We run scheduled deliveries between rural clinics and laboratories, where the road takes an hour and the air a few minutes. We want an electric cargo drone that takes off and lands vertically and carries its load in a pod.

1. Payload 5 kg, in a box up to 400 x 150 x 150 mm, tied down with 25 mm webbing. Loading needs no tools.
2. At most 25 kg at take-off with cargo, so 20 kg empty. This is the limit of our operating class.
3. A 15 km leg at 80 km/h or faster, with take-off and landing, leaving a fifth of the charge.
4. It runs at 44.4 V from the 22.2 V lithium modules that our chargers serve, and hovers on 3.8 kW.
5. Our storage bays take 3.3 m of width, 2.4 m of length and 1.0 m of height, ready to fly.
6. It survives touchdown at 1.5 m/s, and one person can move it over firm ground.
7. If one motor fails in hover, it still lands under control.
8. A separate radio link can cut all drives. A lost link must not cut them.
9. Air temperature 5 to 35 °C, with showers.
10. Our 868 MHz whip antennas screw on to SMA jacks and must stand clear of the body.
11. Twenty a year. Build cost up to 25,000 euros each, and up to 10,000 euros of tooling in all.

The maker is a small-series firm with machining, fabrication, woodwork, plastics and electronics assembly in house. It has the usual outside suppliers for casting, moulding, printing, forming, laminating, cutting, finishing and standard parts.

# The design

**Getting 5 kg up on 3.8 kW**

Hover sets the power and the distance sets the energy. Two 22.2 V, 20 Ah modules in series hold 888 Wh, of which 710 Wh may be used. A plain multicopter drawing 3.8 kW for 15 km at 80 km/h needs 675 s, or 713 Wh, with nothing left for take-off. So it needs wings.

Separate lift rotors and a pusher would carry eight idle motors in cruise. Rotors that tilt above a fixed wing blow on it: a strip 0.2 m deep under a 0.53 m disc covers nearly half of the disc's 0.223 m². If the wing tilts with its rotors, the flow runs along the chord.

A single tilting wing within 3.3 m has room for two 533 mm discs a side, and needs another rotor to control pitch. Two wings in tandem take eight discs. At 36 N each the ideal power is about 2.3 kW, and 3.8 kW allows 62% efficiency overall. Four discs would need 1.41 times as much. I choose the tandem, with rotors 590 mm apart, which leaves 57 mm between blade tips.

The wings have 0.91 m² in all. At 29.3 kg, the mass I reach below, 27 m/s takes a lift coefficient of 0.71 and 22 m/s takes 1.07, which I treat as the stall. Cruise is therefore 27 m/s.

Each motor is rated for 0.9 N m, and hover takes about 0.85 N m. If one fails, I stop its opposite number too. The other six then give 48 N each at about 1.13 N m, under their 1.5 N m peak.

**Tilting four panels and feeding them power**

Each panel gets its own drive, so that left and right can tilt differently for control in hover. A servo on the pivot axis would block the way of the cables. Instead the pivot is a 30 x 26 mm carbon tube with the motor feeds inside it. The servo lies 88 mm away in the end of a square aluminium beam across the body. Two 36 mm arms and a pushrod pass its motion on at 1:1.

The thrust lines cross the pivot, so thrust adds no tilt torque. A stalled rear panel of 0.24 m² at 15 m/s sees about 40 N, roughly 50 mm behind the pivot, or 2 N m. The servo gives 10 N m rated and 18 N m peak. Against a hard stop the arms stand 53 degrees off square, so the peak puts 18 / (0.036 x cos 53°) = 830 N in the pushrod. Its 3.8 mm undercuts then carry 73 MPa, which brass takes, since even soft C360 yields at about 125 MPa.

The two bearings of a panel are 109 mm apart. Full thrust, 60 N at each rotor, bends the tube by 75 N m at the outer bearing. That is 65 MPa in the plain tube, and 806 N on the bearing. The stress is higher beside the tube's cross holes, so each panel is proof loaded with 90 N at each rotor, half as much again, before it is fitted. Cranks and collars are clamped and also pinned or screwed into the tube, since a clamp alone could slip. The bearing housings sit on a beam wall of only 1.3 mm after milling, so they are tightened to 0.8 N m and each has a lock screw.

**Skins on a small tooling budget**

Carbon laminate would be the lightest skin, but moulds for the body, both hands of wing and flaperon, nacelles and fin would overrun 10,000 euros. Injection moulds are further off still. The long, plain fuselage shell and the pod are thermoformed ASA, 1.0 and 1.15 mm thick, with 4 degrees of draft. Shapes with ribs, ducts and bosses are printed in nylon powder without tools.

A wing panel is four printed lengths with 0.9 mm walls, or 0.85 mm at the tip. The three inner lengths serve both front and rear. The nacelles sit over two of the joints. A 20 x 18 mm carbon spar takes the bending. Where the pivot tube ends, full thrust gives 41 N m, or 151 MPa if the spar carries it alone. Tube and spars are bonded only at the root, so that the nylon can grow along them.

The body's strength lies in 3 mm birch plywood: two webs, floors and six bulkheads, slotted together and laser cut, with four carbon longerons.

**Cargo and landing**

The cargo floor is 513 x 192 mm, with 173 mm up to the main floor, less 8 mm at the ends of a few bolts. Its strap slots start 77 mm from the centre line, just outside a 150 mm box. Six quarter-turn studs with folding bails hold the pod, and two 8 mm pins at the rear locate it. Released, it drops 106 mm to the ground and slides out lengthwise between the legs. With cargo it could crush a hand, so two webbing slings with friction buckles come with each aircraft. They hook into the top holes of the legs and are pulled tight under the pod before the latches open. Then they let it down, rear end first, and are drawn out. The slings aren't in the model yet. ASA grows about 0.1 mm a kelvin between the pins and the front latches. For the air alone 2 mm each way would do, but not in strong sun. So the pod is formed from white sheet, which stays cooler than black, and the four forward latches float 4 mm each way.

Skids would be simpler, but they don't roll. Each wheel hangs on a bent 7075 leg, 34 x 6.35 mm. The inside bend radius is 38 mm, six thicknesses, because this alloy cracks in tight bends. Handbooks ask for about eight in the T6 temper, so it has to be bent soft and hardened afterwards. Five 15 mm holes lighten each leg. Two more above them would leave 19 mm of width near the upper bend, a section modulus of 128 mm³. At 503 MPa that is 64 N m, and over 127 mm about 505 N a leg. A touchdown with 29.3 kg at 1.5 m/s brings 33 J if the rotors still carry the weight. The front pair takes 60% of that, 20 J, and would store only 16 J. So the top of the leg stays whole: its full width carries 628 N over 183 mm, and the pair stores about 24 J.

**Power, cables and the stop**

Current runs from the batteries through a 250 A fuse, an arming plug and a contactor to a board with a fuse for each motor. Hover draws 3,800 / 44.4 = 86 A. Each panel has a slack loop and a plug, so it can come off. The stop receiver opens the contactor and cuts all sixteen drives. The contactor latches, so a lost link leaves it closed. Motors, servos, controllers, autopilot and radios are bought.

**Building it**

The beams get their inner bearings before the second web closes the frame. Servos, outer bearings, legs and boards follow, then the shell. Each finished panel slides in from the side and is held by its collar, before horn and pushrod go on. Nose cowl and rear deck lift off over the tilt drives. Batteries and boards lie under two sealed hatches, which are held by M3 screws, so changing a battery takes a key. Propellers and spinners go on near the end, and the arming plug last.

**Check against the brief**

1. Box size and loading without tools: met. Carrying 5 kg through a hard landing, which makes about 8 g, or 400 N, on the cargo: to be tested.
2. Take-off mass: missed. The pieces and cables add up to about 24.3 kg empty and 29.3 kg loaded. This is the price of plastic and plywood in place of moulded carbon, and laminated wings are where I would start to recover it. 4.3 kg must go, and the wing skins weigh only about 1.6 kg, so the body must get lighter too, beyond the tooling budget. Will the buyer pay for that, or fly in a heavier class?
3. Distance and speed: to be tested. Even at full hover power 15 km takes 586 Wh, which leaves almost two minutes of hover. The 9 inch propellers advance only 24.4 m/s at 6,400 rpm, so at 27 m/s they pull by their camber alone, a thin margin. Their thrust there has to be set against the drag, and may call for more pitch.
4. 44.4 V: met. 3.8 kW in hover: to be tested. It has no margin, and the motors run at 94% of their rating. Margin must come from lower mass: at 25 kg, 49% efficiency would do.
5. Size: met, at 2,966 mm wide over the lights, 909 mm high, and at most about 2,185 mm long, with the front wing part tilted and a blade pointing ahead.
6. Touchdown: to be tested. The front pair, loaded most, takes 20 J of the 24 J it can store, at about 573 N a leg. Over the 221 mm from wheel to web that is 127 N m, or about 270 MPa at the nut holes of the channel that joins the legs, which yields at 276 MPa. The channels need thicker walls, and belong in the test, since the legs can bring them to yield. Rolling on four wheels: met, though they don't steer, so one end is lifted to turn.
7. One motor out: to be tested. The other six run a quarter over their rating, so how long they can do so before overheating has to be worked out first.
8. Stop link and lost link: met by the circuit.
9. Temperature: to be tested. The pod's float covers 35 K either way from 20 °C, so the white pod may get 20 K hotter than air at 35 °C. Whether it stays below that in strong sun has to be measured. In the cold the pod binds before its latches do: its notch for the front tilt drives leaves 1 mm ahead of the plywood cheeks, and at 5 °C it shrinks about 1.6 mm there. The notch must start 1 mm further forward. The thinner air at 35 °C costs hover power. Showers are to be tested too, since the motors are open.
10. Antennas: met. The whips start about 52 mm above the skin.
11. Cost: not costed. That, and the hours for twenty a year, must be worked out before release. Two forming tools, tool-free printing, flat-cut plywood and bought carbon tubes serve it, but moulds for the lighter wings and body would overrun the 10,000 euros of tooling.

Two more weak spots come from my own choices, and stay open. The aircraft is balanced for hover, so on the wing the autopilot has to steady its pitch. Whether the flaperons are strong and quick enough for that has to be worked out. The tilt drives have no brake, so a panel holds its angle only while its servo has power. They need one, or proof that the aircraft can land with a panel loose.

The lighter wings and body aren't in the model that follows, and neither are the slings, the longer notch in the pod and the thicker channels. Its release waits for these three, for the cost and hours, for an answer to both weak spots, and for the lighter parts or the buyer's word on a heavier class.

design.py (build123d, millimetres) builds the pieces and their assembly, and ends with product, the parts list, where each made piece names the folder of its shop programs. Its other words: bodies: what moves as one, the first standing still; joins: how the copies of a body hold; rolls: how it runs on the floor; cables: drawn only; order: each copy with the way it comes from, and how far; show: about six seconds of the product at work; along: threaded on before the wire is fixed; carries: the load of its use; yearly: how many are made in a year; spec: the ratings, loads, sizes and flows of such a product; tools: tool points with their payload; balances: it walks, flies, swims or balances. Part 1 of 4:

FILE: design.py
import functools
import math
from bisect import bisect
from itertools import accumulate

from build123d import *


SIDES, FLIP = (-1, 1), Rot(180, 0, 0)
BOND, FILM = 0.15, 0.04  # bond lines: round tubes and in slots, and on the skin

# ---------------------------------------------------------------- body
SEAM = 328  # height of the joint between fuselage and pod
SKIN, COVER_SKIN, POD_SKIN = 1, 1.1, 1.15
DRAFT = 4
FULLNESS = (2.7, 3.6)  # of the section above and below the seam; 2 is an ellipse
COWL_X, DECK_X, CONE_X = -556, 430, 810  # where the shell's pieces meet
PANEL_GAP = 0.5
POD_RIM = SEAM - PANEL_GAP
STATIONS, OVERLAP = 44, 0.1  # sections of the loft; how far the room inside reaches past the seam
HULL = [  # x, half width, bottom, top
    (-955, 10, 316, 336), (-948, 34, 283, 352), (-925, 68, 228, 376), (-875, 104, 176, 400), (-790, 135, 139, 428), (-680, 155, 122, 457),
    (-570, 165, 118, 479), (-430, 170, 117, 496), (-300, 170, 117, 502), (100, 170, 117, 502), (250, 169, 117, 498), (350, 167, 118, 494),
    (450, 161, 127, 489), (550, 150, 153, 484), (680, 127, 208, 475), (CONE_X, 95, 272, 459), (840, 87, 287, 455)]
CONE = [  # x, half width, bottom, top, widest line
    (CONE_X, 95, 272, 459, SEAM), (870, 79, 302, 451, 344), (950, 57, 337, 438, 366), (1010, 41, 357, 427, 380), (1055, 28, 368, 417, 388),
    (1072, 20, 374, 410, 391), (1081, 8, 384, 398, 391)]
NOSE_X = HULL[0][0]
END_RIB, END_RIB_DEPTH, BAY_RIM = 2.5, 10, 8
STRINGER, STRINGER_Y, STRINGER_Z, HOOP_X = (2.5, 5), 17, 353, {"cowl": (-840, -757), "deck": (696, 750)}
HATCHES = {"battery": (-541, -321, (-515, -347)), "avionics": (-236, 340, (-210, -79, 52, 183, 314))}  # from, to, screws
HATCH_HALF, HATCH_CORNER, HATCH_LEDGE, HATCH_LAP, HATCH_COAMING, HATCH_SCREW_Y, HATCH_SEAT = 90, 16, 8, 8, 18, 77, 5
HATCH_FLANGE, HATCH_FILLET, HATCH_LIP, HATCH_RIB = 2.4, 1.5, 1.5, (1.2, 7)
HATCH_HOLE, HATCH_FLOAT = 3.6, 0.6  # ISO 273 coarse; one pair of screws locates a hatch, and the others stand in slots, so much longer each way
HATCH_COUNTERBORE, HATCH_BOSS, HATCH_POCKET, HATCH_POST = 6.8, 10, 10.6, 12.6  # the hatch's bosses sit in pockets of the frame's posts
SEAL, SEAL_SEAT = (5, 2), 1.4  # foam tape, squeezed 30%
CLEAT_X = {"cowl": (-866, -574), "shell": (-380, -110, 180, 328), "deck": (444, 682, 780)}  # the shell's last pair holds the floor up beside the pod's rear latches
CLEAT_Z, CLEAT_WIDTH, CLEAT_DEPTH, CLEAT_PAD = 341, 14, 10, 1.2
CLEAT_TENON, CLEAT_TENON_Y, COVER_FLOAT = (8, 5), -10.5, 1.2  # the covers' screw holes are slots
LATCH_X = {"front": -835, "middle": -515, "rear": 345}
LATCHES = [(station, side) for station in LATCH_X for side in SIDES]
LATCH_WIDTH, LATCH_DROP, LATCH_REACH, LATCH_SHEET, LATCH_RADIUS, LATCH_SET, LATCH_BLOCK = 12, 51, 26, 2.28, 2.4, 3.5, 40
LATCH_STUD_Z, LATCH_BOLT = 43, 17  # below the seam, and in from the skin
LATCH_STUD, LATCH_WALL, RECEPTACLE = 5, 3, (30, 12, 9)  # quarter-turn fasteners
POD_FLOAT = 4  # each way: the pod grows and shrinks about its pins, 0.1 a kelvin at the front latches, and the sun heats it
LATCH_FLOAT = {"front": POD_FLOAT, "middle": POD_FLOAT, "rear": 0}
LATCH_SLOT = {station: (LATCH_WIDTH + 1 + 2 * play, LATCH_DROP + 1) for station, play in LATCH_FLOAT.items()}
POD_PIN, POD_PIN_FLANGE, POD_PIN_BAR_Z, POD_PIN_AT = 8, 12, -4.5, (14, -12)
RAIL_Z, RAIL_WIDTH = 312, 16
CONTACT_AT, CONTACT = (-110, 159), (20, 10, 6.5)
POD_RIB_X, POD_RIB_DEPTH = (-322, -172, -22, 128), 20
CARGO_Z, CARGO_HALF, CARGO_TAB_Y, CARGO_TAB, CARGO_END = 152, 96, 50, 24, 30  # the floor lies above the ribs' bends, which keep their whole depth
FIN = [  # z, leading edge, trailing edge, thickness
    (405, 615, 1045, 38), (853, 956, 1150, 20), (880, 977, 1156, 18), (897, 999, 1160, 15), (906, 1022, 1162, 12), (909, 1042, 1163, 9)]
FIN_WALL, FIN_NOSE = 1, ((403, 0.4), (853, 0.4), (880, 1.5), (893, 2.5))  # z, and how much thicker the swept nose is there
FIN_RIB_Z, FIN_FOOT, FIN_DRAINS = (520, 610, 700, 790), 2.2, ((745, 14), (785, 16), (835, 16), (930, 12))
FIN_SPAR, FIN_SPAR_FOOT, FIN_SPAR_RAKE, FIN_SPAR_LENGTH = 16, (835, 0, 345), 23, 495
TAIL_LIGHT, TAIL_LIGHT_Z = (7, 28), 704
TAIL_LEAD_SHARE = 0.75  # its lead runs down the fin at this share of the chord
FIN_BED = Rot(0, 0, 45) * Rot(0, -13, 0) * Pos(-900, 0, -420)  # the fin stands across the printer's diagonal

# ---------------------------------------------------------------- frame
PLY = 3
PLY_SLOT = PLY + 2 * BOND
FLOOR_TOP = SEAM + PLY
FLOOR_X, NOSE_FLOOR_X = (-584, 806), (-930, -760)
FLOOR_WINDOWS = ((-544, -504, 86), (-446, -322, 86), (-296, -234, 86), (-128, -24, 86), (56, 128, 34), (176, 260, 86), (358, 416, 86), (506, 652, 86), (684, 784, 64))  # from, to, half width
FLOOR_SIDE_WINDOWS = ((-544, -502, 106, 138), (-448, -320, 106, 148), (-298, -130, 106, 154), (-92, 140, 106, 154), (164, 312, 106, 148), (326, 418, 106, 134), (502, 540, 106, 138),
                      (-224, -152, 58, 86), (284, 346, 62, 86))  # from, to, inner and outer y
FRAME_GAP = 0.2  # between the frames and the skin
WEB_Y, WEB_TOP, LAP_Z, NOSE_LAP_Z = 95, 440, 385, 352
WEB_TAB_X, WEB_TAB = (-400, -150, 60, 300, 560), 40
BULKHEAD_X = {"nose": -800, "front": COWL_X + 1, "battery": -310, "middle": 150, "rear": DECK_X - 1 - PLY, "tail": 666}
LONGERON, LONGERONS = 10, ((148, 362), (120, 430))
TRAY_TAB_X, TRAY_TAB, STRAP_X = (-525, -425, -340), 20, (-512, -385)

# ---------------------------------------------------------------- landing gear
WHEELBASE, WHEEL_D, TYRE_WIDTH = 950, 100, 32
AXLE_X = (-WHEELBASE / 2, WHEELBASE / 2)
LEG_WIDTH, LEG_SHEET, LEG_RADIUS, LEG_SPLAY = 34, 6.35, 38, 25
LEG_ROOT_Y, LEG_FOOT_Y, LEG_KNEE_Z, LEG_TOE_Z = 64, 297, 79, 33
LEG_HIP_Y = LEG_FOOT_Y - (SEAM - LEG_KNEE_Z) * math.tan(math.radians(LEG_SPLAY))
LEG_HOLE, LEG_HOLES = 15, [22 + 37 * k for k in range(5)]  # from the knee; the top of the leg keeps its full width
LEG_BOLT_Y = (76, 116)  # two M6, 40 apart
LEG_NOTCH = (LEG_WIDTH + 1 + 2 * POD_FLOAT, 12)
CHANNEL_W, CHANNEL_H, CHANNEL_WALL, CHANNEL_LENGTH = 38.1, 22.2, 2, 270
CLINCH_HOLE = 8.7
SPACER, AXLE_THREAD = 8, 16
HUB_D, HUB_SEAT, HUB_WIDTH, HUB_FLANGE, HUB_DISH = 56, 50, 26, 2.5, 4
HUB_POCKET, HUB_POCKET_CIRCLE, HUB_POCKET_DEPTH = 9, 36, 16  # drilled from the inner face
WHEEL_BEARING = (8, 22, 7)  # 608
STRETCH = 0.975  # of a rubber ring's bore, before it goes on

# ---------------------------------------------------------------- wings: x along the chord from the pivot, z above it
TILT, TILT_RANGE, OVERTRAVEL = 50, (-5, 95), 3
PIVOTS = {"front": (-720, 0, 331), "rear": (525, 0, 438)}
PANELS = [(station, side) for station in PIVOTS for side in SIDES]
ROOT_Y, TIP_Y = 215, {"front": 1270, "rear": 1470}
LEADING_EDGE, CHORD_Z, CAMBER = -48, -3.5, 0.02
ROOT_CHORD, TIP_CHORD, ROOT_THICK, TIP_THICK = 228, 159, 38, 24
WING_WALL, TIP_WALL, RIB, END_PLATE, COLLAR, SPAR_COLLAR = 0.9, 0.85, 1.2, 2, 8, 5
JOINT_Y = (492, 1068, 1170)
RIB_Y = {"root": (), "middle": (588, 684, 780, 876, 972), "outer": (), "front": (1245,), "rear": (1245, 1320, 1395)}
TUBE, TUBE_BORE, TUBE_Y = 30, 26, (30, 440)
SOCKETS = ((ROOT_Y, 20), (324, COLLAR), (420, 20))  # y, length
GLUE_PORT, ROOT_PIN_Y = 3, ROOT_Y + 4  # tube and spars are bonded in the first socket only, so that the skin can grow along them
SPARS, SPAR_Y, SPAR_FLOAT = ((27, 20, 18), (56, 8, 6)), (ROOT_Y + 2, 1255), 6  # x, outside, bore
DUCT_X, DUCT, DROP_HOLE, NACELLE_WEB_X = -10, 17, 16, -19.5
WING_STRINGER, WING_STRINGER_X = (1, 7), (10, 46)  # under the middle length's top skin
WING_SEAM_Y, WING_SEAM = 780, (0.8, 0.4)
HINGE = (100, -1)
FLAP_Y, FLAP_GAP, FLAP_RANGE = (JOINT_Y[0] + 1.5, JOINT_Y[1] - 1.5), 0.8, 25
FLAP_SERVO, FLAP_SERVO_SHAFT, FLAP_BLADE = (30, 35, 10), 6, (16, 8, 4)
FLAP_PIN, FLAP_PIN_Y = 3, (508, JOINT_Y[1] + 10)
KNUCKLE_Y, KNUCKLE, KNUCKLE_D, KNUCKLE_NECK = (520, 684, 876), 6, 7.2, 4
FLAP_RIB_HOLE, FLAP_RIB_HOLE_X = 6, HINGE[0] + 11  # lets the powder out of the cells between the outer knuckles
BLADE_SCREW = (HINGE[0] + 8, FLAP_Y[0] + FLAP_BLADE[1] / 2, HINGE[1] - 6)  # under its head
FLAP_SERVO_X, FLAP_SERVO_Y = HINGE[0] - FLAP_SERVO_SHAFT, JOINT_Y[0] - END_PLATE - 2 * BOND  # its front face and its top
FLAP_SERVO_SLIDE, FLAP_LEAD_Y = 13, 478  # it slides inboard to draw its blade, and drops out
COVER_SCREWS, COVER_SEAT, COVER_EAR, COVER_EAR_TOP = ((89, 455), (129, 483)), -6.3, 8, -4.5
COVER_TOP = HINGE[1] - FLAP_SERVO[2] / 2
LIGHT_X, LIGHT_D, LIGHT_STEM = -5, 20, 10
INCIDENCE = 8
FAIRING = [(45, -78, 188, 72), (100, -74, 184, 72), (160, -66, 176, 68), (190, -57, 172, 53), (ROOT_Y - 3, -50, 170, 42)]  # y, nose, tail, thickness
SKIRT_Y, FAIRING_FOOT = 166, 2.5
BAY = {"front": [(-31, -70), (-31, 30), (30, 30), (104, 8), (134, -20), (134, -70)], "rear": [(-31, -110), (-31, 30), (18, 30), (108, -18), (108, -110)]}

# ---------------------------------------------------------------- nacelles and rotors: z forward from the nacelle's mouth
NACELLES = {"inner": (485, -108, 478), "outer": (1075, -92, 1082)}  # y, mouth, y of the cable hole
NACELLE_D, NACELLE_WALL, NACELLE_SCREW_X = 66, 1.4, 72
NACELLE_VENT, NACELLE_VENT_X, NACELLE_VENT_ANGLE = 11, -68, 25
NACELLE_TOP_HOLE, NACELLE_TOP_HOLE_X = 6, {"inner": -40, "outer": -58}
NACELLE_TAIL = [(30, 22, 13, 9), (60, 14, 7, 6.5), (90, 5, 3, 3)]  # x, half width, depth under the wing, height over it
PLATE_RIM, PLATE_WEB, PLATE_SPIGOT, PLATE_BORE, PLATE_LENGTH, PLATE_SCREW_Z = 4, 3, 62, 56, 10, -6
MOTOR_D, MOTOR_LENGTH, MOTOR_BOLTS, MOTOR_SHAFT = 63, 22, 30, 6  # four M4 on a 30 circle
PLATE_VENT, PLATE_VENT_CIRCLE, PLATE_HOLE, PLATE_HOLE_CIRCLE = 13, 42, 8, 47
BELL_TOP = PLATE_RIM + MOTOR_LENGTH
BACK_RIM, BACK_THICK, BACK_SPIGOT, BACK_VENT, BACK_VENT_CIRCLE = 1.5, 3, 63.2, 14, 44
PROP_D, PROP_HUB, PROP_HUB_HEIGHT, PROP_BOLTS = 533, 30, 10, 18  # 21 x 9 inch
BLADE = [(8, 20, 8, 4), (20, 21, 7.5, 8), (34, 25, 6.5, 13), (55, 39, 5, 24), (85, 47, 4.2, 23), (130, 42, 3.4, 15.5), (190, 30, 2.5, 11), (240, 18, 1.8, 8.5), (PROP_D / 2, 9, 1.2, 8)]  # radius, chord, thickness, angle
PROP_WASHER, PROP_WASHER_SHEET = 26, 2.28
SHAFT_TOP, SPINNER_SEAT, SPINNER_TIP, SPINNER_WALL = 44, 52, 89, 1.2
PHASES = (2, 56, 90, 90, -55, -65, 72, -42)
ESC_X, ESC_SEAT, ESC_BODY, ESC_FLANGE, ESC_SCREWS = -28, -31, (42, 24, 9), (60, 28, 2), 52

# ---------------------------------------------------------------- tilt drive: x from the pivot to the servo
SERVO_ANGLE = {"front": 20, "rear": 45}  # below the horizontal
SERVO_REACH, ARM = 88, 36
BEAM_TUBE, BEAM_TUBE_WALL, BEAM_CORNER = 44.45, 1.6, 3
BEAM, BEAM_HALF, BEAM_CABLE_Y, BEAM_CABLE = 43.8, 166, 72, 16  # milled across its flats; the servo's plug passes the cable hole
BEAM_BORE = BEAM_TUBE - 2 * BEAM_TUBE_WALL
BEAM_WALL, BEAM_RELIEF = (BEAM - BEAM_BORE) / 2, 0.4  # the relief clears the tube's raw corners
SERVO_Y, SERVO_SCREW_X, SERVO_SCREW_Y = (93, 163), 12, (105, 131)
SERVO_FLANGE, SERVO_PILOT, HORN_BOLTS = 26, 8, 18
TILT_BEARING, TILT_RINGS = (35, 47, 7), (39, 41)  # 6807
HOUSING, HOUSING_RING, HOUSING_SHOULDER, HOUSING_RIM = 8.5, 54, 43, 5
HOUSING_BORE = TILT_BEARING[1] - 0.02  # N7
INNER_Y, CHEEK_Y, OUTER_Y, CRANK_Y = 44, 139, 160, 168
SLIT, LUG_WIDTH = 2.4, 16
HOUSING_ARM, HOUSING_LUG, HOUSING_PINCH = 45, 133, 127
SEAT_SIDE, SEAT_CORNER = BEAM + 0.1, 1.5  # no reliefs: a housing bears on the beam's flats right out to its stiff corners
SENSOR_AT = (28.5, 9)
STOP_D, STOP_SCREW, STOP_CIRCLE, FINGER = 10, 5, 31, 8
MID_TILT = sum(TILT_RANGE) / 2
STOP_ANGLE = TILT_RANGE[1] - MID_TILT + OVERTRAVEL + math.degrees(math.asin((STOP_D + FINGER) / 2 / STOP_CIRCLE))
COLLAR_D, COLLAR_THICK, COLLAR_BOSS, COLLAR_LUG, COLLAR_PINCH = 43, 8, 1, 32, 27
COLLAR_Y = INNER_Y - COLLAR_THICK - COLLAR_BOSS
COLLAR_PAD, COLLAR_LOCK, LOCK_TURN = 23.5, 4, Rot(0, 0, -110)  # the lock screw runs through sleeve and tube, so far round from the finger
CRANK_BORE, CRANK_D, CRANK_THICK, CRANK_LUG, CRANK_PINCH, CRANK_PIN = 38, 46, 10, 34, 29, 4
PIN_SEAT = CRANK_PIN - 0.02  # the dowels are pressed into crank and horn
HORN_D, HORN_THICK, ARM_END = 28, 8, 14
OUTER_SLEEVE_Y, INNER_SLEEVE_Y = (146, CRANK_Y + CRANK_THICK), (TUBE_Y[0], 56)
ROD_Y = CRANK_Y + CRANK_THICK + 5
ROD_END, ROD_ENGAGED, ROD_BODY = 27, 8, 6.35  # SI5 rod ends
ROD_LENGTH, ROD_THREAD = SERVO_REACH - 2 * (ROD_END - ROD_ENGAGED), 14

# ---------------------------------------------------------------- equipment
WHIP_AT, WHIP_SPLAY, WHIP_BASE_TOP, WHIP_LENGTH = (-288, 64), 3.5, 548, 136
AERIAL_X, AERIAL_ARM = -160, 95
MAST_X, MAST_TOP, PUCK, MAST_CABLE_X = 519, 526, (66, 12), 541
RANGEFINDER_X, RANGEFINDER, RANGEFINDER_SCREWS, LENS, LENS_PITCH = -138, (56, 30, 11), 44, 13, 18  # inside the pod
GUARD, GUARD_WALL, GUARD_SEAT = (68, 34, 11), 2, 2.5
WHIP_BORE, SMA, SMA_HEX, SMA_WALL = 10, 6.35, 8, 2  # an SMA jack passes the bore and sits in the hexagon
ARMING_X, ARMING_HOLE, ARMING_STUB = -275, 38, 32
PITOT_X, PITOT_Z, PITOT_LENGTH = -895, 337, 100
PACK, PACK_X, PACK_Y = (190, 62, 91), -434, 32
PACK_HANDLE, PACK_SOCKET, PACK_SOCKET_X, PACK_POLES = (76, 20, 24), (18, 40, 16), 69, 20  # both on top, under the hatch
TRAY_Z = FLOOR_TOP + CHANNEL_H
PACK_Z = TRAY_Z + PLY
PLUG_Y, PLUG_Z, PLUG_HOLE, PLUG_BARREL = {"front": 74, "rear": 40}, 385, 28, 24
STANDOFF, DAMPER_THREAD, BOARD = 12, 4, 1.6
BOARD_Z = FLOOR_TOP + STANDOFF
POWER_X, POWER_SIZE, POWER_HOLES = -76, (140, 124), (128, 112)
POWER_PORTS = {"bus": (-14, 0), "minus": (10, 0), "standby": (-60, 0), "sense": (-62, 45), "avionics": [(-60, -32), (-60, 32)], "servos": [(62, -12), (62, 12)],
               "motors": [(x, side * 50) for xs in ((-36, -14), (30, 8)) for side in SIDES for x in xs]}
TERMINAL_ROWS, TERMINAL_PITCH, TERMINAL_HOLE = {"bus": 5, "minus": 5, "standby": 3}, 2.54, 1.5  # press-fit pins
SERVO_BOARD_X, SERVO_BOARD_SIZE, SERVO_BOARD_HOLES = 218, (120, 100), (108, 88)
SERVO_PORTS = {"autopilot": (-50, 0), "supplies": [(52, -10), (52, 10)], "tilt": [(-38, -41), (-38, 41), (8, -41), (8, 41)],
               "wing": [(-19, -41), (-19, 41), (27, -41), (27, 41)]}
AUTOPILOT_X, AUTOPILOT, AUTOPILOT_TRAY, DAMPERS = 92, (90, 48, 30), (110, 76), (94, 62)
CONTACTOR_X, CONTACTOR_HEIGHT, CONTACTOR_STUDS, CONTACTOR_FEET = -172, 54, 22, 56
FUSE_X, FUSE, FUSE_STUDS, FUSE_FEET = -211, (26, 76, 22), 50.8, 88  # a MEGA link's holes
RADIO_AT, RADIO = (15, 0), (34, 62, 16)
RECEIVERS_AT, RECEIVER = ((117, -54), (117, 54)), (40, 24, 12)  # pilot's link and stop link
REGULATORS_AT, REGULATOR = ((62, -56), (62, 56)), (50, 28, 14)
SERVO_REGULATORS_AT, SERVO_REGULATOR = ((316, -36), (316, 36)), (64, 36, 16)
CLIP_X = (-303, 143, 422)  # beside the bulkheads, where the web is whole


# ================================================================ shapes that several pieces use
def block(x0, x1, y0=-500, y1=500, z0=-500, z1=1000):
    return Solid.make_box(x1 - x0, y1 - y0, z1 - z0, Plane((x0, y0, z0)))


def rod(d, start, way, length):
    return Solid.make_cylinder(d / 2, length, Plane(start, z_dir=way))


def profile(points, plane=Plane.XZ):
    """A face through points on a plane."""
    return Face(Wire.make_polygon([plane.from_local_coords(p) for p in points]))


def ring(bore, outside, z0, z1, edge=0.0):
    """The half section of a ring, with its edges broken."""
    a, b = bore / 2, outside / 2
    if not edge:
        return [(a, z0), (b, z0), (b, z1), (a, z1)]
    return [(a + edge, z0), (b - edge, z0), (b, z0 + edge), (b, z1 - edge), (b - edge, z1), (a + edge, z1), (a, z1 - edge), (a, z0 + edge)]


def turned(points):
    """A piece that is one half section, turned about z."""
    with BuildPart() as piece:
        revolve(profile(points), Axis.Z)
    return piece.part


def handed(make):
    """The left-hand piece is the mirror image of the right-hand one."""
    right = functools.cache(make)

    @functools.wraps(make)
    def either(side, *sizes):
        with BuildPart() as piece:
            add(right(1, *sizes) if side > 0 else mirror(right(1, *sizes), Plane.XZ, mode=Mode.PRIVATE))
        return piece.part
    return either


def section(x, half, z0, z1, mid, fullness=FULLNESS, draft=DRAFT, side=0, wall=0.0):
    """The outline across x, widest at mid; side 1 or -1 gives only what lies above or below mid. Inside a wall the corners fill out, to keep it even."""
    edges = []
    for high, power in zip((z1 - mid, z0 - mid), fullness):
        lean = math.tan(math.radians(draft)) * abs(high)
        turns = [k * math.pi / 400 for k in range(401)]
        unit = [(math.copysign(abs(math.cos(t)) ** (2 / power), math.cos(t)), abs(math.sin(t)) ** (2 / power) if 0 < k < 400 else 0) for k, t in enumerate(turns)]
        fine = [((half - lean * v) * u, abs(high) * v) for u, v in unit]
        for k, (a, b, (u, v)) in enumerate(zip(fine[:], fine[2:], unit[1:]), 1):
            ny, nz = (b[1] - a[1]) / math.dist(a, b), (a[0] - b[0]) / math.dist(a, b)
            fill = wall * (u * ny + v * nz - 1)
            fine[k] = (fine[k][0] + fill * ny, fine[k][1] + fill * nz)
        run = [0, *accumulate(math.dist(a, b) for a, b in zip(fine, fine[1:]))]
        points = [Vector(x, y, mid + math.copysign(z, high)) for y, z in (between(fine, run, run[-1] * k / 12) for k in range(13))]
        ways = [Vector(0, -lean, way * high).normalized() * (run[-1] / 12) for way in (1, -1)]
        edges.append(Edge.make_spline(points, ways, parameters=list(range(13)), scale=False))
    return Wire([edges[side < 0], Edge.make_line((x, -half, mid), (x, half, mid))] if side else edges)


def between(rows, keys, key):
    """The row at key, on the straight line between its neighbours."""
    k = min(max(bisect(keys, key) - 1, 0), len(rows) - 2)
    share = (key - keys[k]) / (keys[k + 1] - keys[k])
    return [a + (b - a) * share for a, b in zip(rows[k], rows[k + 1])]


def even(rows, count):
    """Rows at even steps, on curves that pass through the given ones and never overshoot them."""
    steps = [math.hypot(b[0] - a[0], max(abs(v - u) for u, v in zip(a[1:4], b[1:4]))) for a, b in zip(rows, rows[1:])]
    rates = [[(v - u) / h for u, v in zip(a, b)] for a, b, h in zip(rows, rows[1:], steps)]
    slopes = [rates[0], *([2 * p * q / (p + q) if p * q > 0 else 0 for p, q in zip(a, b)] for a, b in zip(rates, rates[1:])), rates[-1]]
    out = []
    for i in range(count):
        s, k = i * sum(steps) / (count - 1), 0
        while k < len(steps) - 1 and s > steps[k]:
            s, k = s - steps[k], k + 1
        t, h = s / steps[k], steps[k]
        out.append([(1 + 2 * t) * (1 - t) ** 2 * a + t * (1 - t) ** 2 * h * p + t * t * (3 - 2 * t) * b + t * t * (t - 1) * h * q
                    for a, b, p, q in zip(rows[k], rows[k + 1], slopes[k], slopes[k + 1])])
    return out


def inset(rows, wall):
    """The rows of the room inside a wall."""
    out = []
    for k, row in enumerate(rows):
        a, b = rows[max(k - 1, 0)], rows[min(k + 1, len(rows) - 1)]
        side, bottom, top = (wall * min(math.hypot(1, (b[i] - a[i]) / (b[0] - a[0])), 3) for i in (1, 2, 3))
        out.append([row[0], row[1] - side, row[2] + bottom, row[3] - top, *row[4:]])
    return out


@functools.cache
def hull(side, wall=0.0):
    """The fuselage (side 1) or the pod (side -1) as a solid, wall inside its skin."""
    return Solid.make_loft([section(*row, SEAM - side * OVERLAP * bool(wall), side=side, wall=wall) for row in inset(even(HULL, STATIONS), wall)])


@functools.cache
def hull_row(x, wall=0.0):
    rows = inset(even(HULL, 400), wall)
    return between(rows, [row[0] for row in rows], x)


def hull_outline(x, side, wall):
    """The skin's section at x, as a face on the drawing plane."""
    return Plane.YZ.offset(x).to_local_coords(Face(section(*hull_row(x, wall), SEAM, side=side, wall=wall)))


@functools.cache
def skin_point(x, y=None, z=None):
    """The point of the right-hand skin at x that has this y (on top) or this z."""
    side = -1 if z is not None and z < SEAM else 1
    edge = max(section(*hull_row(x), SEAM, side=side).edges(), key=lambda e: e.length)
    low, high = (0, 0.5) if (edge @ 0).Y > 0 else (1, 0.5)
    for _ in range(24):
        point = edge @ ((low + high) / 2)
        short = point.Y > y if z is None else side * point.Z < side * z
        low, high = ((low + high) / 2, high) if short else (low, (low + high) / 2)
    return point


def crown(x):
    rows = even(HULL, 400) if x <= CONE_X else even(CONE, 100)
    return between(rows, [row[0] for row in rows], x)[3]


def on_wall(x, z, side):
    """A frame on the skin: y outward, z up."""
    yaw = math.degrees(math.atan((skin_point(x + 4, z=z).Y - skin_point(x - 4, z=z).Y) / 8))
    return Pos(x, side * skin_point(x, z=z).Y, z) * Rot(0, 0, yaw if side > 0 else 180 - yaw)


def plan(x0, x1, wall):
    """The fuselage's outline at the seam, from x0 to x1."""
    stations = [x0 + (x1 - x0) * (1 - math.cos(math.pi * k / 32)) / 2 for k in range(33)]
    right, left = ([(x, side * hull_row(x, wall)[1]) for x in stations] for side in (1, -1))
    with BuildSketch() as outline:
        with BuildLine():
            Spline(*right)
            Line(right[-1], left[-1])
            Spline(*left)
            Line(left[0], right[0])
        make_face()
    return outline.sketch


def foil_point(chord, thick, camber, f, side):
    """A point of a NACA four-digit section with a 1 mm trailing edge, at the share f of its chord."""
    half = 5 * thick * (0.2969 * f ** 0.5 - 0.126 * f - 0.3516 * f ** 2 + 0.2843 * f ** 3 - 0.1036 * f ** 4) + 0.5 * f
    mean = camber * chord * (1 - ((f - 0.4) / (0.4 if f < 0.4 else 0.6)) ** 2)
    return Vector(f * chord, mean + side * half)


def aerofoil(plane, chord, thick, camber=CAMBER, wall=0.0):
    """The section on a plane whose origin is its nose; with wall, the room inside it (or, if negative, round it)."""
    reach = 0.95 if wall > 0 else 1
    along = lambda t: foil_point(chord, thick, camber, reach * (1 - math.cos(math.pi * t / 12)) / 2, math.copysign(1, t))
    points = []
    for k in range(-12, 13):
        way = (along(min(k + 0.01, 12)) - along(max(k - 0.01, -12))).normalized()
        points.append(plane.from_local_coords(along(k) + Vector(way.Y, -way.X) * wall))
    return Wire([Edge.make_spline(points, parameters=[math.sin(math.pi * k / 24) + k / 12 for k in range(-12, 13)]), Edge.make_line(points[-1], points[0])])


def wing_size(y):
    """Chord and thickness at y."""
    return between([(ROOT_CHORD, ROOT_THICK), (TIP_CHORD, TIP_THICK)], [ROOT_Y, TIP_Y["rear"]], y)


def wing_z(x, y, side):
    chord, thick = wing_size(y)
    return CHORD_Z + foil_point(chord, thick, CAMBER, (x - LEADING_EDGE) / chord, side).Y


def across(y, x=0.0, z=0.0):
    """The plane of a wing section."""
    return Plane((x, y, z), x_dir=(1, 0, 0), z_dir=(0, -1, 0))


def wing(y0, y1, wall=0.0):
    return Solid.make_loft([aerofoil(across(y, LEADING_EDGE, CHORD_Z), *wing_size(y), wall=wall) for y in (y0, y1)], ruled=True)


def rounded(points, radius):
    """A polygon with round corners."""
    with BuildSketch() as shape:
        add(profile(points, Plane.XY))
        fillet(shape.vertices(), radius)
    return shape.sketch


def window(x0, x1, y0, y1, radius=10):
    with BuildSketch() as shape:
        with Locations(((x0 + x1) / 2, (y0 + y1) / 2)):
            RectangleRounded(abs(x1 - x0), abs(y1 - y0), radius)
    return shape.sketch


def bay(station, bottom=None, gap=0.0):
    """The opening for a tilt drive in the body's side, about the pivot."""
    corners = [(x, z if bottom is None or 0 < k < len(BAY[station]) - 1 else bottom) for k, (x, z) in enumerate(BAY[station])]
    with BuildSketch() as shape:
        add(profile(corners[::-1], Plane.XY))
        fillet(shape.vertices().group_by(Axis.Y)[-1], 29)
        if gap:
            offset(amount=-gap, kind=Kind.INTERSECTION)
    return shape.sketch


# ================================================================ skin
def side_screw(x, side):
    """Under the head of a screw in the shell's lower edge."""
    return on_wall(x, CLEAT_Z, side) * Rot(DRAFT - 90, 0, 0)


def hatch_prism(name, grow):
    x0, x1, _ = HATCHES[name]
    return Solid.extrude(Pos(0, 0, WEB_TOP) * window(x0 - grow, x1 + grow, -HATCH_HALF - grow, HATCH_HALF + grow, HATCH_CORNER + grow).face(), (0, 0, 100))


def hatch_band(name, outer, inner):
    return hatch_prism(name, outer).cut(hatch_prism(name, inner))


def hatch_screws(name):
    return [Pos(x, side * HATCH_SCREW_Y, skin_point(x, y=HATCH_SCREW_Y).Z - HATCH_SEAT) for x in HATCHES[name][2] for side in SIDES]


def hatch_slots(name, d, z0, z1):
    """At each screw, from z0 to z1 above its seat: round at the middle pair, which locates the hatch, and drawn out lengthwise at the others."""
    rows = HATCHES[name][2]
    with BuildPart() as slots:
        for at in hatch_screws(name):
            with BuildSketch(Plane(at * Pos(0, 0, z0))):
                if at.position.X == rows[len(rows) // 2]:
                    Circle(d / 2)
                else:
                    SlotCenterToCenter(2 * HATCH_FLOAT, d)
            extrude(amount=z1 - z0)
    return slots.solids()


def whip_foot(side):
    return Pos(WHIP_AT[0], side * WHIP_AT[1], skin_point(WHIP_AT[0], y=WHIP_AT[1]).Z) * Rot(0, 0, 90 - 90 * side)


def shell_holes():
    """Each hole of the shell: its frame on the skin, and its diameter."""
    return [*((side_screw(x, side), 4) for x in CLEAT_X["shell"] for side in SIDES), *((whip_foot(side) * Rot(-WHIP_SPLAY, 0, 0), WHIP_BORE) for side in SIDES),
            (Pos(ARMING_X, 0, crown(ARMING_X)) * Rot(0, 0, 45), ARMING_HOLE)]


def pod_holes():
    """For the rangefinder's two screws, and under its two lenses."""
    belly = hull_row(RANGEFINDER_X)[2]
    return [(Pos(RANGEFINDER_X + side * pitch / 2, 0, belly) * Rot(180, 0, 45), d) for pitch, d in ((RANGEFINDER_SCREWS, 3.4), (LENS_PITCH, LENS)) for side in SIDES]


def pod_bay():
    """From, to and bottom of the notch for the front tilt drives."""
    x, _, z = PIVOTS["front"]
    return x + BAY["front"][0][0], x + BAY["front"][-1][0], z + BAY["front"][0][1]


def make_pod():
    with BuildPart() as pod:
        add(hull(-1))
        add(hull(-1, POD_SKIN) & block(NOSE_X + POD_SKIN, 900), mode=Mode.SUBTRACT)
        add(block(NOSE_X - 1, CONE_X - PANEL_GAP - POD_FLOAT / 2, z1=POD_RIM), mode=Mode.INTERSECT)
        x0, x1, bottom = pod_bay()
        add(block(x0, x1, z0=bottom), mode=Mode.SUBTRACT)
        add([block(x - LEG_NOTCH[0] / 2, x + LEG_NOTCH[0] / 2, z0=SEAM - LEG_NOTCH[1]) for x in AXLE_X], mode=Mode.SUBTRACT)
        for station, (width, depth) in LATCH_SLOT.items():
            with Locations([on_wall(LATCH_X[station], SEAM, side) for side in SIDES]):
                Box(width, 24, 2 * depth, mode=Mode.SUBTRACT)
        add([at * rod(d, (0, 0, -5), (0, 0, 1), 10) for at, d in pod_holes()], mode=Mode.SUBTRACT)
    return pod.part


def make_shell():
    with BuildPart() as shell:
        add(hull(1))
        add(hull(1, SKIN), mode=Mode.SUBTRACT)
        add(block(COWL_X, DECK_X), mode=Mode.INTERSECT)
        add([hatch_prism(name, 0) for name in HATCHES], mode=Mode.SUBTRACT)
        add([at * rod(d, (0, 0, -5), (0, 0, 1), 10) for at, d in shell_holes()], mode=Mode.SUBTRACT)
    return shell.part


def make_cover(name, x0, x1, rib_x, station, openings):
    """A sintered length of the fuselage that lifts off over a tilt drive, stiffened by hoops and stringers."""
    (thick, deep), start, foot = STRINGER, max(x0, NOSE_FLOOR_X[0]), FLOOR_TOP + 0.5
    flanks = [across(side * 150, *PIVOTS[station][::2]) for side in SIDES]
    with BuildPart() as grid:
        for flank in flanks:
            extrude(flank * bay(station, -150, -BAY_RIM), 75 + BAY_RIM, both=True)
        add(block(start, x1 + 1, z0=foot), mode=Mode.INTERSECT)
        add([block(x, x + thick, z0=foot) for x in HOOP_X[name]])
        add([block(start, x1 + 1, side * STRINGER_Y - thick / 2, side * STRINGER_Y + thick / 2, z0=foot) for side in SIDES])
        add(block(start, x1 + 1, z0=STRINGER_Z, z1=STRINGER_Z + thick))
        stations = [start - 1 + (x1 - start + 3) * k / 11 for k in range(12)]
        add(Solid.make_loft([section(*hull_row(x, SKIN + deep), SEAM, side=1, wall=SKIN + deep) for x in stations]), mode=Mode.SUBTRACT)
    with BuildPart() as room:
        add(hull(1, COVER_SKIN) & block(NOSE_X + COVER_SKIN, 900))
        add(grid.part, mode=Mode.SUBTRACT)
        for x in rib_x:
            rib = block(x - 1, x + END_RIB + 1, z0=foot).cut(Solid.extrude(Plane.YZ.offset(x - 2) * hull_outline(x, 1, END_RIB_DEPTH), (END_RIB + 4, 0, 0)))
            add(rib, mode=Mode.SUBTRACT)
        for at in (side_screw(x, side) for x in CLEAT_X[name] for side in SIDES):
            add(at * block(-9, 9, -STRINGER_Z + CLEAT_Z - 1, CLEAT_Z - foot, -SKIN - CLEAT_PAD, 4), mode=Mode.SUBTRACT)
    with BuildPart() as cover:
        add(hull(1) & block(x0, x1))
        add(room.part, mode=Mode.SUBTRACT)
        for flank in flanks:
            extrude(flank * bay(station, -150), 75, both=True, mode=Mode.SUBTRACT)
        seats = [Plane(side_screw(x, side) * Pos(0, 0, -0.2)) for x in CLEAT_X[name] for side in SIDES]
        with BuildSketch(*seats):
            SlotCenterToCenter(2 * COVER_FLOAT, 3.4)
        extrude(amount=5, both=True, mode=Mode.SUBTRACT)
        with BuildSketch(*seats):
            SlotCenterToCenter(2 * COVER_FLOAT, 6.6)
        extrude(amount=3, mode=Mode.SUBTRACT)
        add(openings, mode=Mode.SUBTRACT)
    return cover.part


def make_nose_cowl():
    end = COWL_X - PANEL_GAP
    return make_cover("cowl", NOSE_X - 1, end, [end - END_RIB], "front", block(NOSE_X - 5, NOSE_X + 20, -3, 3, SEAM - 1, PITOT_Z + 3))


def make_rear_deck():
    start = DECK_X + PANEL_GAP
    return make_cover("deck", start, CONE_X - BOND, [start, CONE_X - END_RIB], "rear", rod(6, (MAST_CABLE_X, 0, 470), (0, 0, 1), 30))


def fin_spar():
    return Pos(FIN_SPAR_FOOT) * Rot(0, FIN_SPAR_RAKE, 0)


def cone(wall=0.0):
    return Solid.make_loft([section(*row, wall=wall) for row in inset(even(CONE, 18), wall)])


def make_tail_cone():
    with BuildPart() as room:
        add(cone(SKIN) & block(CONE_X + END_RIB, CONE[-1][0] - 4))
        add(fin_spar() * rod(FIN_SPAR + 4, (0, 0, -2), (0, 0, 1), 160), mode=Mode.SUBTRACT)
        keel = fin_spar() * block(-0.8, 0.8, z0=-100, z1=200).cut(*[rod(34, (-5, side * 36, 45), (1, 0, 0), 10) for side in SIDES])
        add(keel, mode=Mode.SUBTRACT)
    with BuildPart() as tail:
        add(cone())
        add(room.part, mode=Mode.SUBTRACT)
        extrude(Plane.YZ.offset(CONE_X - 1) * window(-68, 68, SEAM + 14, 428, 36), END_RIB + 1.5, mode=Mode.SUBTRACT)
        add(fin_spar() * rod(FIN_SPAR + 2 * BOND, (0, 0, 0), (0, 0, 1), 200), mode=Mode.SUBTRACT)
        add(rod(6, (FIN_DRAINS[-1][0], 0, crown(FIN_DRAINS[-1][0]) - 5), (0, 0, 1), 10), mode=Mode.SUBTRACT)  # for the tail light's lead
    return tail.part


def fin_x(z, share):
    """That share of the way from the fin's leading edge to its trailing edge."""
    _, nose, tail, _ = between(FIN, [row[0] for row in FIN], z)
    return nose + share * (tail - nose)


def tail_light():
    """Let into the trailing edge; z runs up along it."""
    rake = math.degrees(math.atan(fin_x(TAIL_LIGHT_Z + 1, 1) - fin_x(TAIL_LIGHT_Z, 1)))
    return Pos(fin_x(TAIL_LIGHT_Z, 1) - 2, 0, TAIL_LIGHT_Z) * Rot(0, rake, 0)


def make_tail_light(grow=0.0):
    d, length = TAIL_LIGHT
    with BuildPart() as light:
        Cylinder(d / 2 + grow, length + 2 * grow)
        fillet(light.edges().filter_by(GeomType.CIRCLE), 2 + grow)
    return light.part


def make_fin():
    def outline(z, wall=0.0, lead=0.0):
        _, nose, tail, thick = between(FIN, [row[0] for row in FIN], z)
        return aerofoil(Plane((nose + lead, 0, z)), tail - nose - lead, thick, 0, wall)

    back = [(x, crown(x) + FIN_FOOT) for x in range(600, 1061, 23)]
    with BuildPart() as room:
        add(Solid.make_loft([outline(z, FIN_WALL, lead) for z, lead in FIN_NOSE], ruled=True))
        for z in FIN_RIB_Z:
            along = (z - FIN_SPAR_FOOT[2]) / math.cos(math.radians(FIN_SPAR_RAKE))
            holes = [rod(d, (fin_x(z, share), 0, z - 1), (0, 0, 1), 4) for share, d in ((0.15, 11), (0.27, 11), (0.38, 11), (TAIL_LEAD_SHARE, 7))]
            add(block(600, 1200, -30, 30, z, z + RIB).cut(*holes), mode=Mode.SUBTRACT)
            add(fin_spar() * block(-10, 10, -30, 30, along - COLLAR, along + COLLAR), mode=Mode.SUBTRACT)
        with BuildSketch(Plane.XZ):  # the foot follows the body's back
            with BuildLine():
                Spline(*back)
                Polyline(back[-1], (back[-1][0], 380), (back[0][0], 380), back[0])
            make_face()
        extrude(amount=30, both=True, mode=Mode.SUBTRACT)
    with BuildPart() as upright:
        add(Solid.make_loft([outline(row[0]) for row in FIN], ruled=True))
        add(tail_light() * rod(4.2, (0, 0, 0), (-1, 0, 0), 16))  # a blister over the light's lead
        add(room.part, mode=Mode.SUBTRACT)
        add([tail_light() * make_tail_light(BOND), tail_light() * rod(2.4, (0, 0, 0), (-1, 0, 0), 18)], mode=Mode.SUBTRACT)
        add(hull(1, -FILM) & block(500, CONE_X), mode=Mode.SUBTRACT)
        add(cone(-FILM), mode=Mode.SUBTRACT)
        add([rod(d, (x, 0, crown(x) - 6), (0, 0, 1), 6 + FIN_FOOT + 5) for x, d in FIN_DRAINS], mode=Mode.SUBTRACT)
        add(fin_spar() * rod(FIN_SPAR + 2 * BOND, (0, 0, 0), (0, 0, 1), FIN_SPAR_LENGTH + 4), mode=Mode.SUBTRACT)
    with BuildPart() as fin:
        add(FIN_BED * upright.part)
    return fin.part


@handed
def make_fairing(side, station):
    """The fixed stub beside a wing panel, open below for the crank."""
    x, _, z = PIVOTS[station]
    cruise = Pos(x, 0, z) * Rot(0, INCIDENCE, 0)
    stub = lambda wall, past: Solid.make_loft([cruise * aerofoil(across(y + past * (y - 130) / 85, nose, CHORD_Z), tail - nose, thick, wall=wall) for y, nose, tail, thick in FAIRING])
    (fore, low), (aft, _) = BAY[station][0], BAY[station][-1]
    with BuildPart() as room:
        add(stub(SKIN, 0.5))
        extrude(profile([(x + aft + 1.5, 110), (x + aft + 42, 110), (x + aft + 4, SKIRT_Y + 6), (x + aft + 1.5, SKIRT_Y + 6)], Plane.XY.offset(z + low - 1)), -low - 19)
        add(hull(1, -FAIRING_FOOT), mode=Mode.SUBTRACT)
    with BuildPart() as fairing:
        add(stub(0, 0))
        with BuildSketch(Plane.XY.offset(z + low)):  # the skirt, flared into the body
            add(profile([(x + fore - 24, 110), (x + aft + 44, 110), (x + aft + 5, SKIRT_Y + 8), (x + aft, SKIRT_Y + 8), (x + aft - 1, SKIRT_Y), (x + fore - 3, SKIRT_Y)], Plane.XY))
        extrude(amount=-low - 18)
        add(room.part, mode=Mode.SUBTRACT)
        add(Solid.extrude((across(ROOT_Y, x, z) * bay(station)).face(), (0, 75 - ROOT_Y, 0)) & stub(SKIN, 0.5), mode=Mode.SUBTRACT)
        add(block(x + fore, x + aft, 0, ROOT_Y, z + low - 1, z - 8), mode=Mode.SUBTRACT)
        add(block(x - 48, x + fore + 1, SKIRT_Y + 1, ROOT_Y, z + low, z + 1), mode=Mode.SUBTRACT)
        add(hull(1, -FILM), mode=Mode.SUBTRACT)
        extrude(Pos(0, 0, SEAM + 0.5) * plan(x - 120, x + 230, -0.6), 120, dir=(0, 0, -1), mode=Mode.SUBTRACT)
    return fairing.part


def make_hatch(name):
    """A rib inside the ledge stiffens its edge between the screws."""
    (thick, deep), inside, gap = HATCH_RIB, -HATCH_LEDGE - PANEL_GAP, HATCH_POST / 2 + 2 * HATCH_FLOAT + PANEL_GAP
    with BuildPart() as rib:
        add(hatch_band(name, inside, inside - thick))
        add(hull(1, SKIN + deep), mode=Mode.SUBTRACT)
        add([at * block(-gap, gap, -10, 10, -20, 20) for at in hatch_screws(name)], mode=Mode.SUBTRACT)
    with BuildPart() as hatch:
        add(hull(1) & hatch_prism(name, -PANEL_GAP))
        room = hull(1, SKIN).cut(rib.part, *[at * rod(HATCH_BOSS, (0, 0, -2), (0, 0, 1), 20) for at in hatch_screws(name)])
        add(room, mode=Mode.SUBTRACT)
        add(hatch_slots(name, HATCH_COUNTERBORE, 0, 12), mode=Mode.SUBTRACT)
        add(hatch_slots(name, HATCH_HOLE, -5, 5), mode=Mode.SUBTRACT)
        if name == "avionics":
            add(rod(6.5, (AERIAL_X, 0, crown(AERIAL_X) - 5), (0, 0, 1), 10), mode=Mode.SUBTRACT)
    return hatch.part


def make_hatch_frame(name):
    """The hatch's ledge: a groove for the seal, a lip behind it that the hatch stops on, and a coaming that stiffens the opening."""
    lip, half = HATCH_LIP - HATCH_LEDGE, HATCH_POST / 2 + HATCH_FLOAT
    with BuildPart() as frame:
        add(hatch_band(name, HATCH_LAP, -HATCH_LEDGE))
        for depth, kept in ((HATCH_COAMING, -HATCH_LEDGE - 1), (HATCH_FLANGE, lip)):
            add(hull(1, SKIN + depth) & hatch_band(name, HATCH_LAP + 1, kept), mode=Mode.SUBTRACT)
        fillet(frame.faces().filter_by(GeomType.BSPLINE).sort_by(SortBy.AREA)[-1].inner_wires()[0].edges(), HATCH_FILLET)
        for at in hatch_screws(name):
            outward = sorted((0, math.copysign(HATCH_HALF + lip - 0.5 - HATCH_SCREW_Y, at.position.Y)))
            with BuildSketch(Plane(at * Pos(0, 0, -10))):
                SlotCenterToCenter(2 * HATCH_FLOAT, HATCH_POST)
                with Locations((0, sum(outward) / 2)):
                    Rectangle(2 * half, outward[1] - outward[0])
            extrude(amount=21)
        add(hull(1, SKIN + FILM), mode=Mode.INTERSECT)
        add(hatch_band(name, 0, lip).cut(hull(1, SKIN + SEAL_SEAT)), mode=Mode.SUBTRACT)
        add(hatch_slots(name, HATCH_POCKET, -2, 12), mode=Mode.SUBTRACT)
        with Locations([at * Pos(0, 0, -2) for at in hatch_screws(name)]):
            Cylinder(2, 14, mode=Mode.SUBTRACT)  # blind, so that no water gets past the screw
    return frame.part


def make_hatch_seal(name):
    width, thick = SEAL
    with BuildPart() as seal:
        add(hull(1, SKIN + SEAL_SEAT - thick) & hatch_band(name, -1, -1 - width))
        add(hull(1, SKIN + SEAL_SEAT), mode=Mode.SUBTRACT)
    return seal.part


def cleat_mouths():
    """The mouth of each cleat's insert, z outward."""
    return [side_screw(x, side) * Pos(0, 0, -SKIN - (BOND if name == "shell" else CLEAT_PAD)) for name in CLEAT_X for x in CLEAT_X[name] for side in SIDES]


def cleat_mortises(x0, x1):
    """In a floor that runs from x0 to x1."""
    tenons = [mouth * Rot(90 - DRAFT, 0, 0) * Pos(0, CLEAT_TENON_Y) for mouth in cleat_mouths() if x0 < mouth.position.X < x1]
    with BuildSketch() as mortises:
        with Locations([Pos(on_floor(at)) * Rot(0, 0, at.orientation.Z) for at in tenons]):
            Rectangle(*(size + BOND for size in CLEAT_TENON))
    return mortises.sketch

def make_cleat():
    """Stands in a mortise of the floor behind a shell screw; the origin is the mouth of its insert."""
    lean, foot = math.tan(math.radians(DRAFT)), FLOOR_TOP - CLEAT_Z + 0.17
    with BuildPart() as cleat:
        extrude(profile([(-foot * lean, foot), (-5 * lean, 5), (-2, 6), (-CLEAT_DEPTH, 6), (-CLEAT_DEPTH - 5, foot)], Plane.YZ), CLEAT_WIDTH / 2, both=True)
        with Locations((0, CLEAT_TENON_Y, foot)):
            Box(*CLEAT_TENON, PLY - 0.4, align=(Align.CENTER, Align.CENTER, Align.MAX))
        chamfer(cleat.edges().group_by(Axis.Z)[0], 0.5)
        with Locations(Rot(DRAFT - 90, 0, 0)):
            Cylinder(2, 16, mode=Mode.SUBTRACT)
    return cleat.part


LATCH_FACE = Pos(0, -LATCH_SET, 0) * Rot(-90, 0, 0)  # on the strap's outer face: z outward, y down it


def make_latch_strap():
    outer, inner = -LATCH_SET, -LATCH_SET - LATCH_SHEET
    with BuildPart() as strap:
        with BuildSketch(Plane.YZ) as side:
            add(profile([(-LATCH_REACH, 0), (-LATCH_REACH, -LATCH_SHEET), (inner, -LATCH_SHEET), (inner, -LATCH_DROP), (outer, -LATCH_DROP), (outer, 0)], Plane.XY))
            fillet(side.vertices().sort_by_distance((inner, -LATCH_SHEET))[0], LATCH_RADIUS)
            fillet(side.vertices().sort_by_distance((outer, 0))[0], LATCH_RADIUS + LATCH_SHEET)
        extrude(amount=LATCH_WIDTH / 2, both=True)
        with Locations((0, -LATCH_BOLT, 0)):
            Cylinder(2.25, 6, mode=Mode.SUBTRACT)
        with Locations(LATCH_FACE * Pos(0, LATCH_STUD_Z, 0)):
            Cylinder(LATCH_STUD / 2 + 0.1, 6, mode=Mode.SUBTRACT)
    return strap.part


@handed
def make_latch_block(side, station):
    """Bonded behind a slot in the pod's rim; it carries the latch's receptacle, and at the rear takes a locating pin."""
    at, floor, (width, depth) = on_wall(LATCH_X[station], SEAM, 1), -LATCH_SET - LATCH_SHEET, LATCH_SLOT[station]
    with BuildPart() as latch:
        add(at * block(-LATCH_BLOCK / 2, LATCH_BLOCK / 2, floor - LATCH_WALL, 2, -LATCH_DROP - 8, -7))
        if station == "rear":
            add(at * block(POD_PIN_AT[0] - 7, POD_PIN_AT[0] + 7, POD_PIN_AT[1] - 7, floor, -19, -7))
            with Locations(at * Pos(*POD_PIN_AT, -7)):
                CounterSinkHole(POD_PIN / 2 + 0.15, POD_PIN / 2 + 0.9, 17, 90)
        add(hull(-1, POD_SKIN + FILM), mode=Mode.INTERSECT)
        add(at * block(-width / 2, width / 2, floor, 5, -depth, 0), mode=Mode.SUBTRACT)
        with BuildSketch(Plane(at * LATCH_FACE * Pos(0, LATCH_STUD_Z, 0))):
            SlotOverall(LATCH_STUD + 1 + 2 * LATCH_FLOAT[station], LATCH_STUD + 0.4)
        extrude(amount=-14, mode=Mode.SUBTRACT)
    return latch.part


def make_latch_stud():
    """The origin is under its head; the bail that turns it lies folded toward the seam."""
    with BuildPart() as stud:
        revolve(profile([(0, -13), (1.5, -13), (LATCH_STUD / 2, -12), (LATCH_STUD / 2, 0), (5, 0), (5, 2.2), (4, 3), (0, 3)]), Axis.Z)
        with BuildSketch(Plane.XY.offset(0.5)):
            add(window(-5.8, 5.8, -17, 1.5, 3))
            add(window(-4.3, 4.3, -15.5, 0, 1.5), mode=Mode.SUBTRACT)
        extrude(amount=1.5)
    return stud.part


def make_receptacle():
    """Its foot lies on z = 0; the cam inside floats along it"""
    length, width, height = RECEPTACLE
    with BuildPart() as receptacle:
        extrude(window(-length / 2, length / 2, -width / 2, width / 2, 3), 1)
        extrude(window(5 - length / 2, length / 2 - 5, 1 - width / 2, width / 2 - 1, 4), height)
        Cylinder(LATCH_STUD / 2 + 0.02, 2 * height, mode=Mode.SUBTRACT)
    return receptacle.part


def make_guard():
    """Under the belly: the pod is set down on it, and the rangefinder looks through it."""
    length, width, height = GUARD
    with BuildPart() as guard:
        add(FLIP * make_unit(GUARD, 8))
        with BuildSketch():
            RectangleRounded(length - 2 * GUARD_WALL, width - 2 * GUARD_WALL, 8 - GUARD_WALL)
            Rectangle(length, LENS + 2 * GUARD_WALL, mode=Mode.SUBTRACT)
        extrude(amount=GUARD_WALL - height, mode=Mode.SUBTRACT)
        with GridLocations(LENS_PITCH, 0, 2, 1):
            Cylinder(LENS / 2, 2 * height, mode=Mode.SUBTRACT)
        with Locations((0, 0, -GUARD_SEAT)), GridLocations(RANGEFINDER_SCREWS, 0, 2, 1):
            Cylinder(1.7, 2 * height, mode=Mode.SUBTRACT)
            Cylinder(3.4, height, align=(Align.CENTER, Align.CENTER, Align.MAX), mode=Mode.SUBTRACT)
    return guard.part


POD_PIN_PROFILE = [(0, 11), (2, 11), (2.5, 10.5), (2.5, 2), (1.9, 2), (1.9, 0), (POD_PIN_FLANGE / 2 - 0.3, 0), (POD_PIN_FLANGE / 2, -0.3), (POD_PIN_FLANGE / 2, -2),
                   (POD_PIN / 2, -2), (POD_PIN / 2, -18), (2.5, -22), (0, -22)]


def make_pod_pin():
    with BuildPart() as pin:
        revolve(profile(POD_PIN_PROFILE), Axis.Z)
        add(rod(2, (0, -POD_PIN, POD_PIN_BAR_Z), (0, 1, 0), 2 * POD_PIN), mode=Mode.SUBTRACT)  # for a tommy bar
    return pin.part


def make_mast():
    foot = crown(MAST_X)
    with BuildPart() as mast:
        revolve(Pos(MAST_X, 0, 0) * profile([(0, foot - 6), (30, foot - 6), (30, foot + 2.5), (9, foot + 3.5), (7, foot + 8), (8, MAST_TOP - 16), (14, MAST_TOP - 4),
                                            (17, MAST_TOP - 2), (17, MAST_TOP), (0, MAST_TOP)]), Axis((MAST_X, 0, 0), (0, 0, 1)))
        add(hull(1, -FILM), mode=Mode.SUBTRACT)
        add([rod(8, (MAST_X, 0, foot - 8), (0, 0, 1), 60), rod(6, (MAST_CABLE_X, 0, foot - 8), (0, 0, 1), 20)], mode=Mode.SUBTRACT)
    return mast.part


def whip_height():
    return WHIP_BASE_TOP - whip_foot(1).position.Z


def make_whip_base():
    top, lean = whip_height(), Rot(-WHIP_SPLAY, 0, 0)
    with BuildPart() as base:
        add(lean * turned([(WHIP_BORE / 2, -8), (11, -8), (11, 6), (6.8, 16), (6.3, top), (SMA / 2 + BOND, top), (SMA / 2 + BOND, top - 8), (WHIP_BORE / 2, top - 9)]))
        with BuildSketch(Plane(lean * Pos(0, 0, top - SMA_WALL))):
            RegularPolygon(SMA_HEX / 2 + BOND, 6, major_radius=False)
        extrude(amount=-8, mode=Mode.SUBTRACT)
        add(whip_foot(1).inverse() * hull(1, -FILM), mode=Mode.SUBTRACT)
    return base.part


# ================================================================ frame
def make_floor():
    with BuildPart() as floor:
        with BuildSketch():
            add(plan(*FLOOR_X, SKIN + 0.5))
            for side in SIDES:
                add([window(x0, x1, side * y0, side * y1) for x0, x1, y0, y1 in FLOOR_SIDE_WINDOWS], mode=Mode.SUBTRACT)
                with Locations([(x, side * (WEB_Y + PLY / 2)) for x in WEB_TAB_X]):
                    Rectangle(WEB_TAB + 2 * BOND, PLY_SLOT, mode=Mode.SUBTRACT)
                with Locations([(x, side * y) for x in AXLE_X for y in LEG_BOLT_Y]):
                    Circle(3.3, mode=Mode.SUBTRACT)
                with Locations([on_floor(on_wall(LATCH_X[station], SEAM, side) * Pos(0, -LATCH_BOLT)) for station in ("middle", "rear")]):
                    Circle(2.25, mode=Mode.SUBTRACT)
                with Locations(on_floor(pod_pin(side))):
                    Circle(2.55, mode=Mode.SUBTRACT)
            add(cleat_mortises(*FLOOR_X), mode=Mode.SUBTRACT)
            add([window(x0, x1, -half, half, 14) for x0, x1, half in FLOOR_WINDOWS], mode=Mode.SUBTRACT)
            with Locations([on_floor(at) for at in FEET]):
                Circle(2.25, mode=Mode.SUBTRACT)
            with Locations([on_floor(at) for at in POSTS]):
                Circle(1.7, mode=Mode.SUBTRACT)
        extrude(amount=PLY)
    return floor.part


def on_floor(at):
    return at.position.X, at.position.Y


def pod_pin(side):
    return on_wall(LATCH_X["rear"], SEAM, side) * Pos(side * POD_PIN_AT[0], POD_PIN_AT[1])


def corners(x, size):
    return [Pos(x + i * size[0] / 2, j * size[1] / 2, FLOOR_TOP) for i in SIDES for j in SIDES]


POSTS = [*corners(POWER_X, POWER_HOLES), *corners(SERVO_BOARD_X, SERVO_BOARD_HOLES), *corners(AUTOPILOT_X, DAMPERS)]
FEET = [Pos(x, side * pitch / 2, FLOOR_TOP) for x, pitch in ((CONTACTOR_X, CONTACTOR_FEET), (FUSE_X, FUSE_FEET)) for side in SIDES]


def make_nose_floor():
    with BuildPart() as floor:
        with BuildSketch():
            add(plan(*NOSE_FLOOR_X, SKIN + 0.8))
            add([window(-874, -810, -70, 70, 14), cleat_mortises(*NOSE_FLOOR_X)], mode=Mode.SUBTRACT)
            with Locations([on_floor(on_wall(LATCH_X["front"], SEAM, side) * Pos(0, -LATCH_BOLT)) for side in SIDES]):
                Circle(2.25, mode=Mode.SUBTRACT)
        extrude(amount=PLY)
    return floor.part


def truss(x0, x1, z0, z1, count, bar=16):
    """The windows of a Warren girder."""
    step = (x1 - x0) / (count + 1)
    shapes = [[(x0 + bar, z0), (x0 + 2 * step - bar, z0), (x0 + step, z1)], [(x0 + bar, z1), (x0 + step, z0), (x0 + 2 * step - bar, z1)]]
    return [Pos(k * step, 0) * rounded(shapes[k % 2], 6) for k in range(count)]


def beam_section(station):
    """The tilt beam's place in a side view."""
    x, _, z = PIVOTS[station]
    return Pos(x, z) * Rot(0, 0, -SERVO_ANGLE[station]) * Pos(SERVO_REACH, 0) * Rot(0, 0, 45)


def beam_hole(play):
    """The beam's flats with so much play, and reliefs round its corners."""
    with BuildSketch() as hole:
        RectangleRounded(BEAM + play, BEAM + play, BEAM_CORNER)
        with GridLocations(BEAM_TUBE - 2 * BEAM_CORNER, BEAM_TUBE - 2 * BEAM_CORNER, 2, 2):
            Circle(BEAM_CORNER + BEAM_RELIEF)
    return hole.sketch
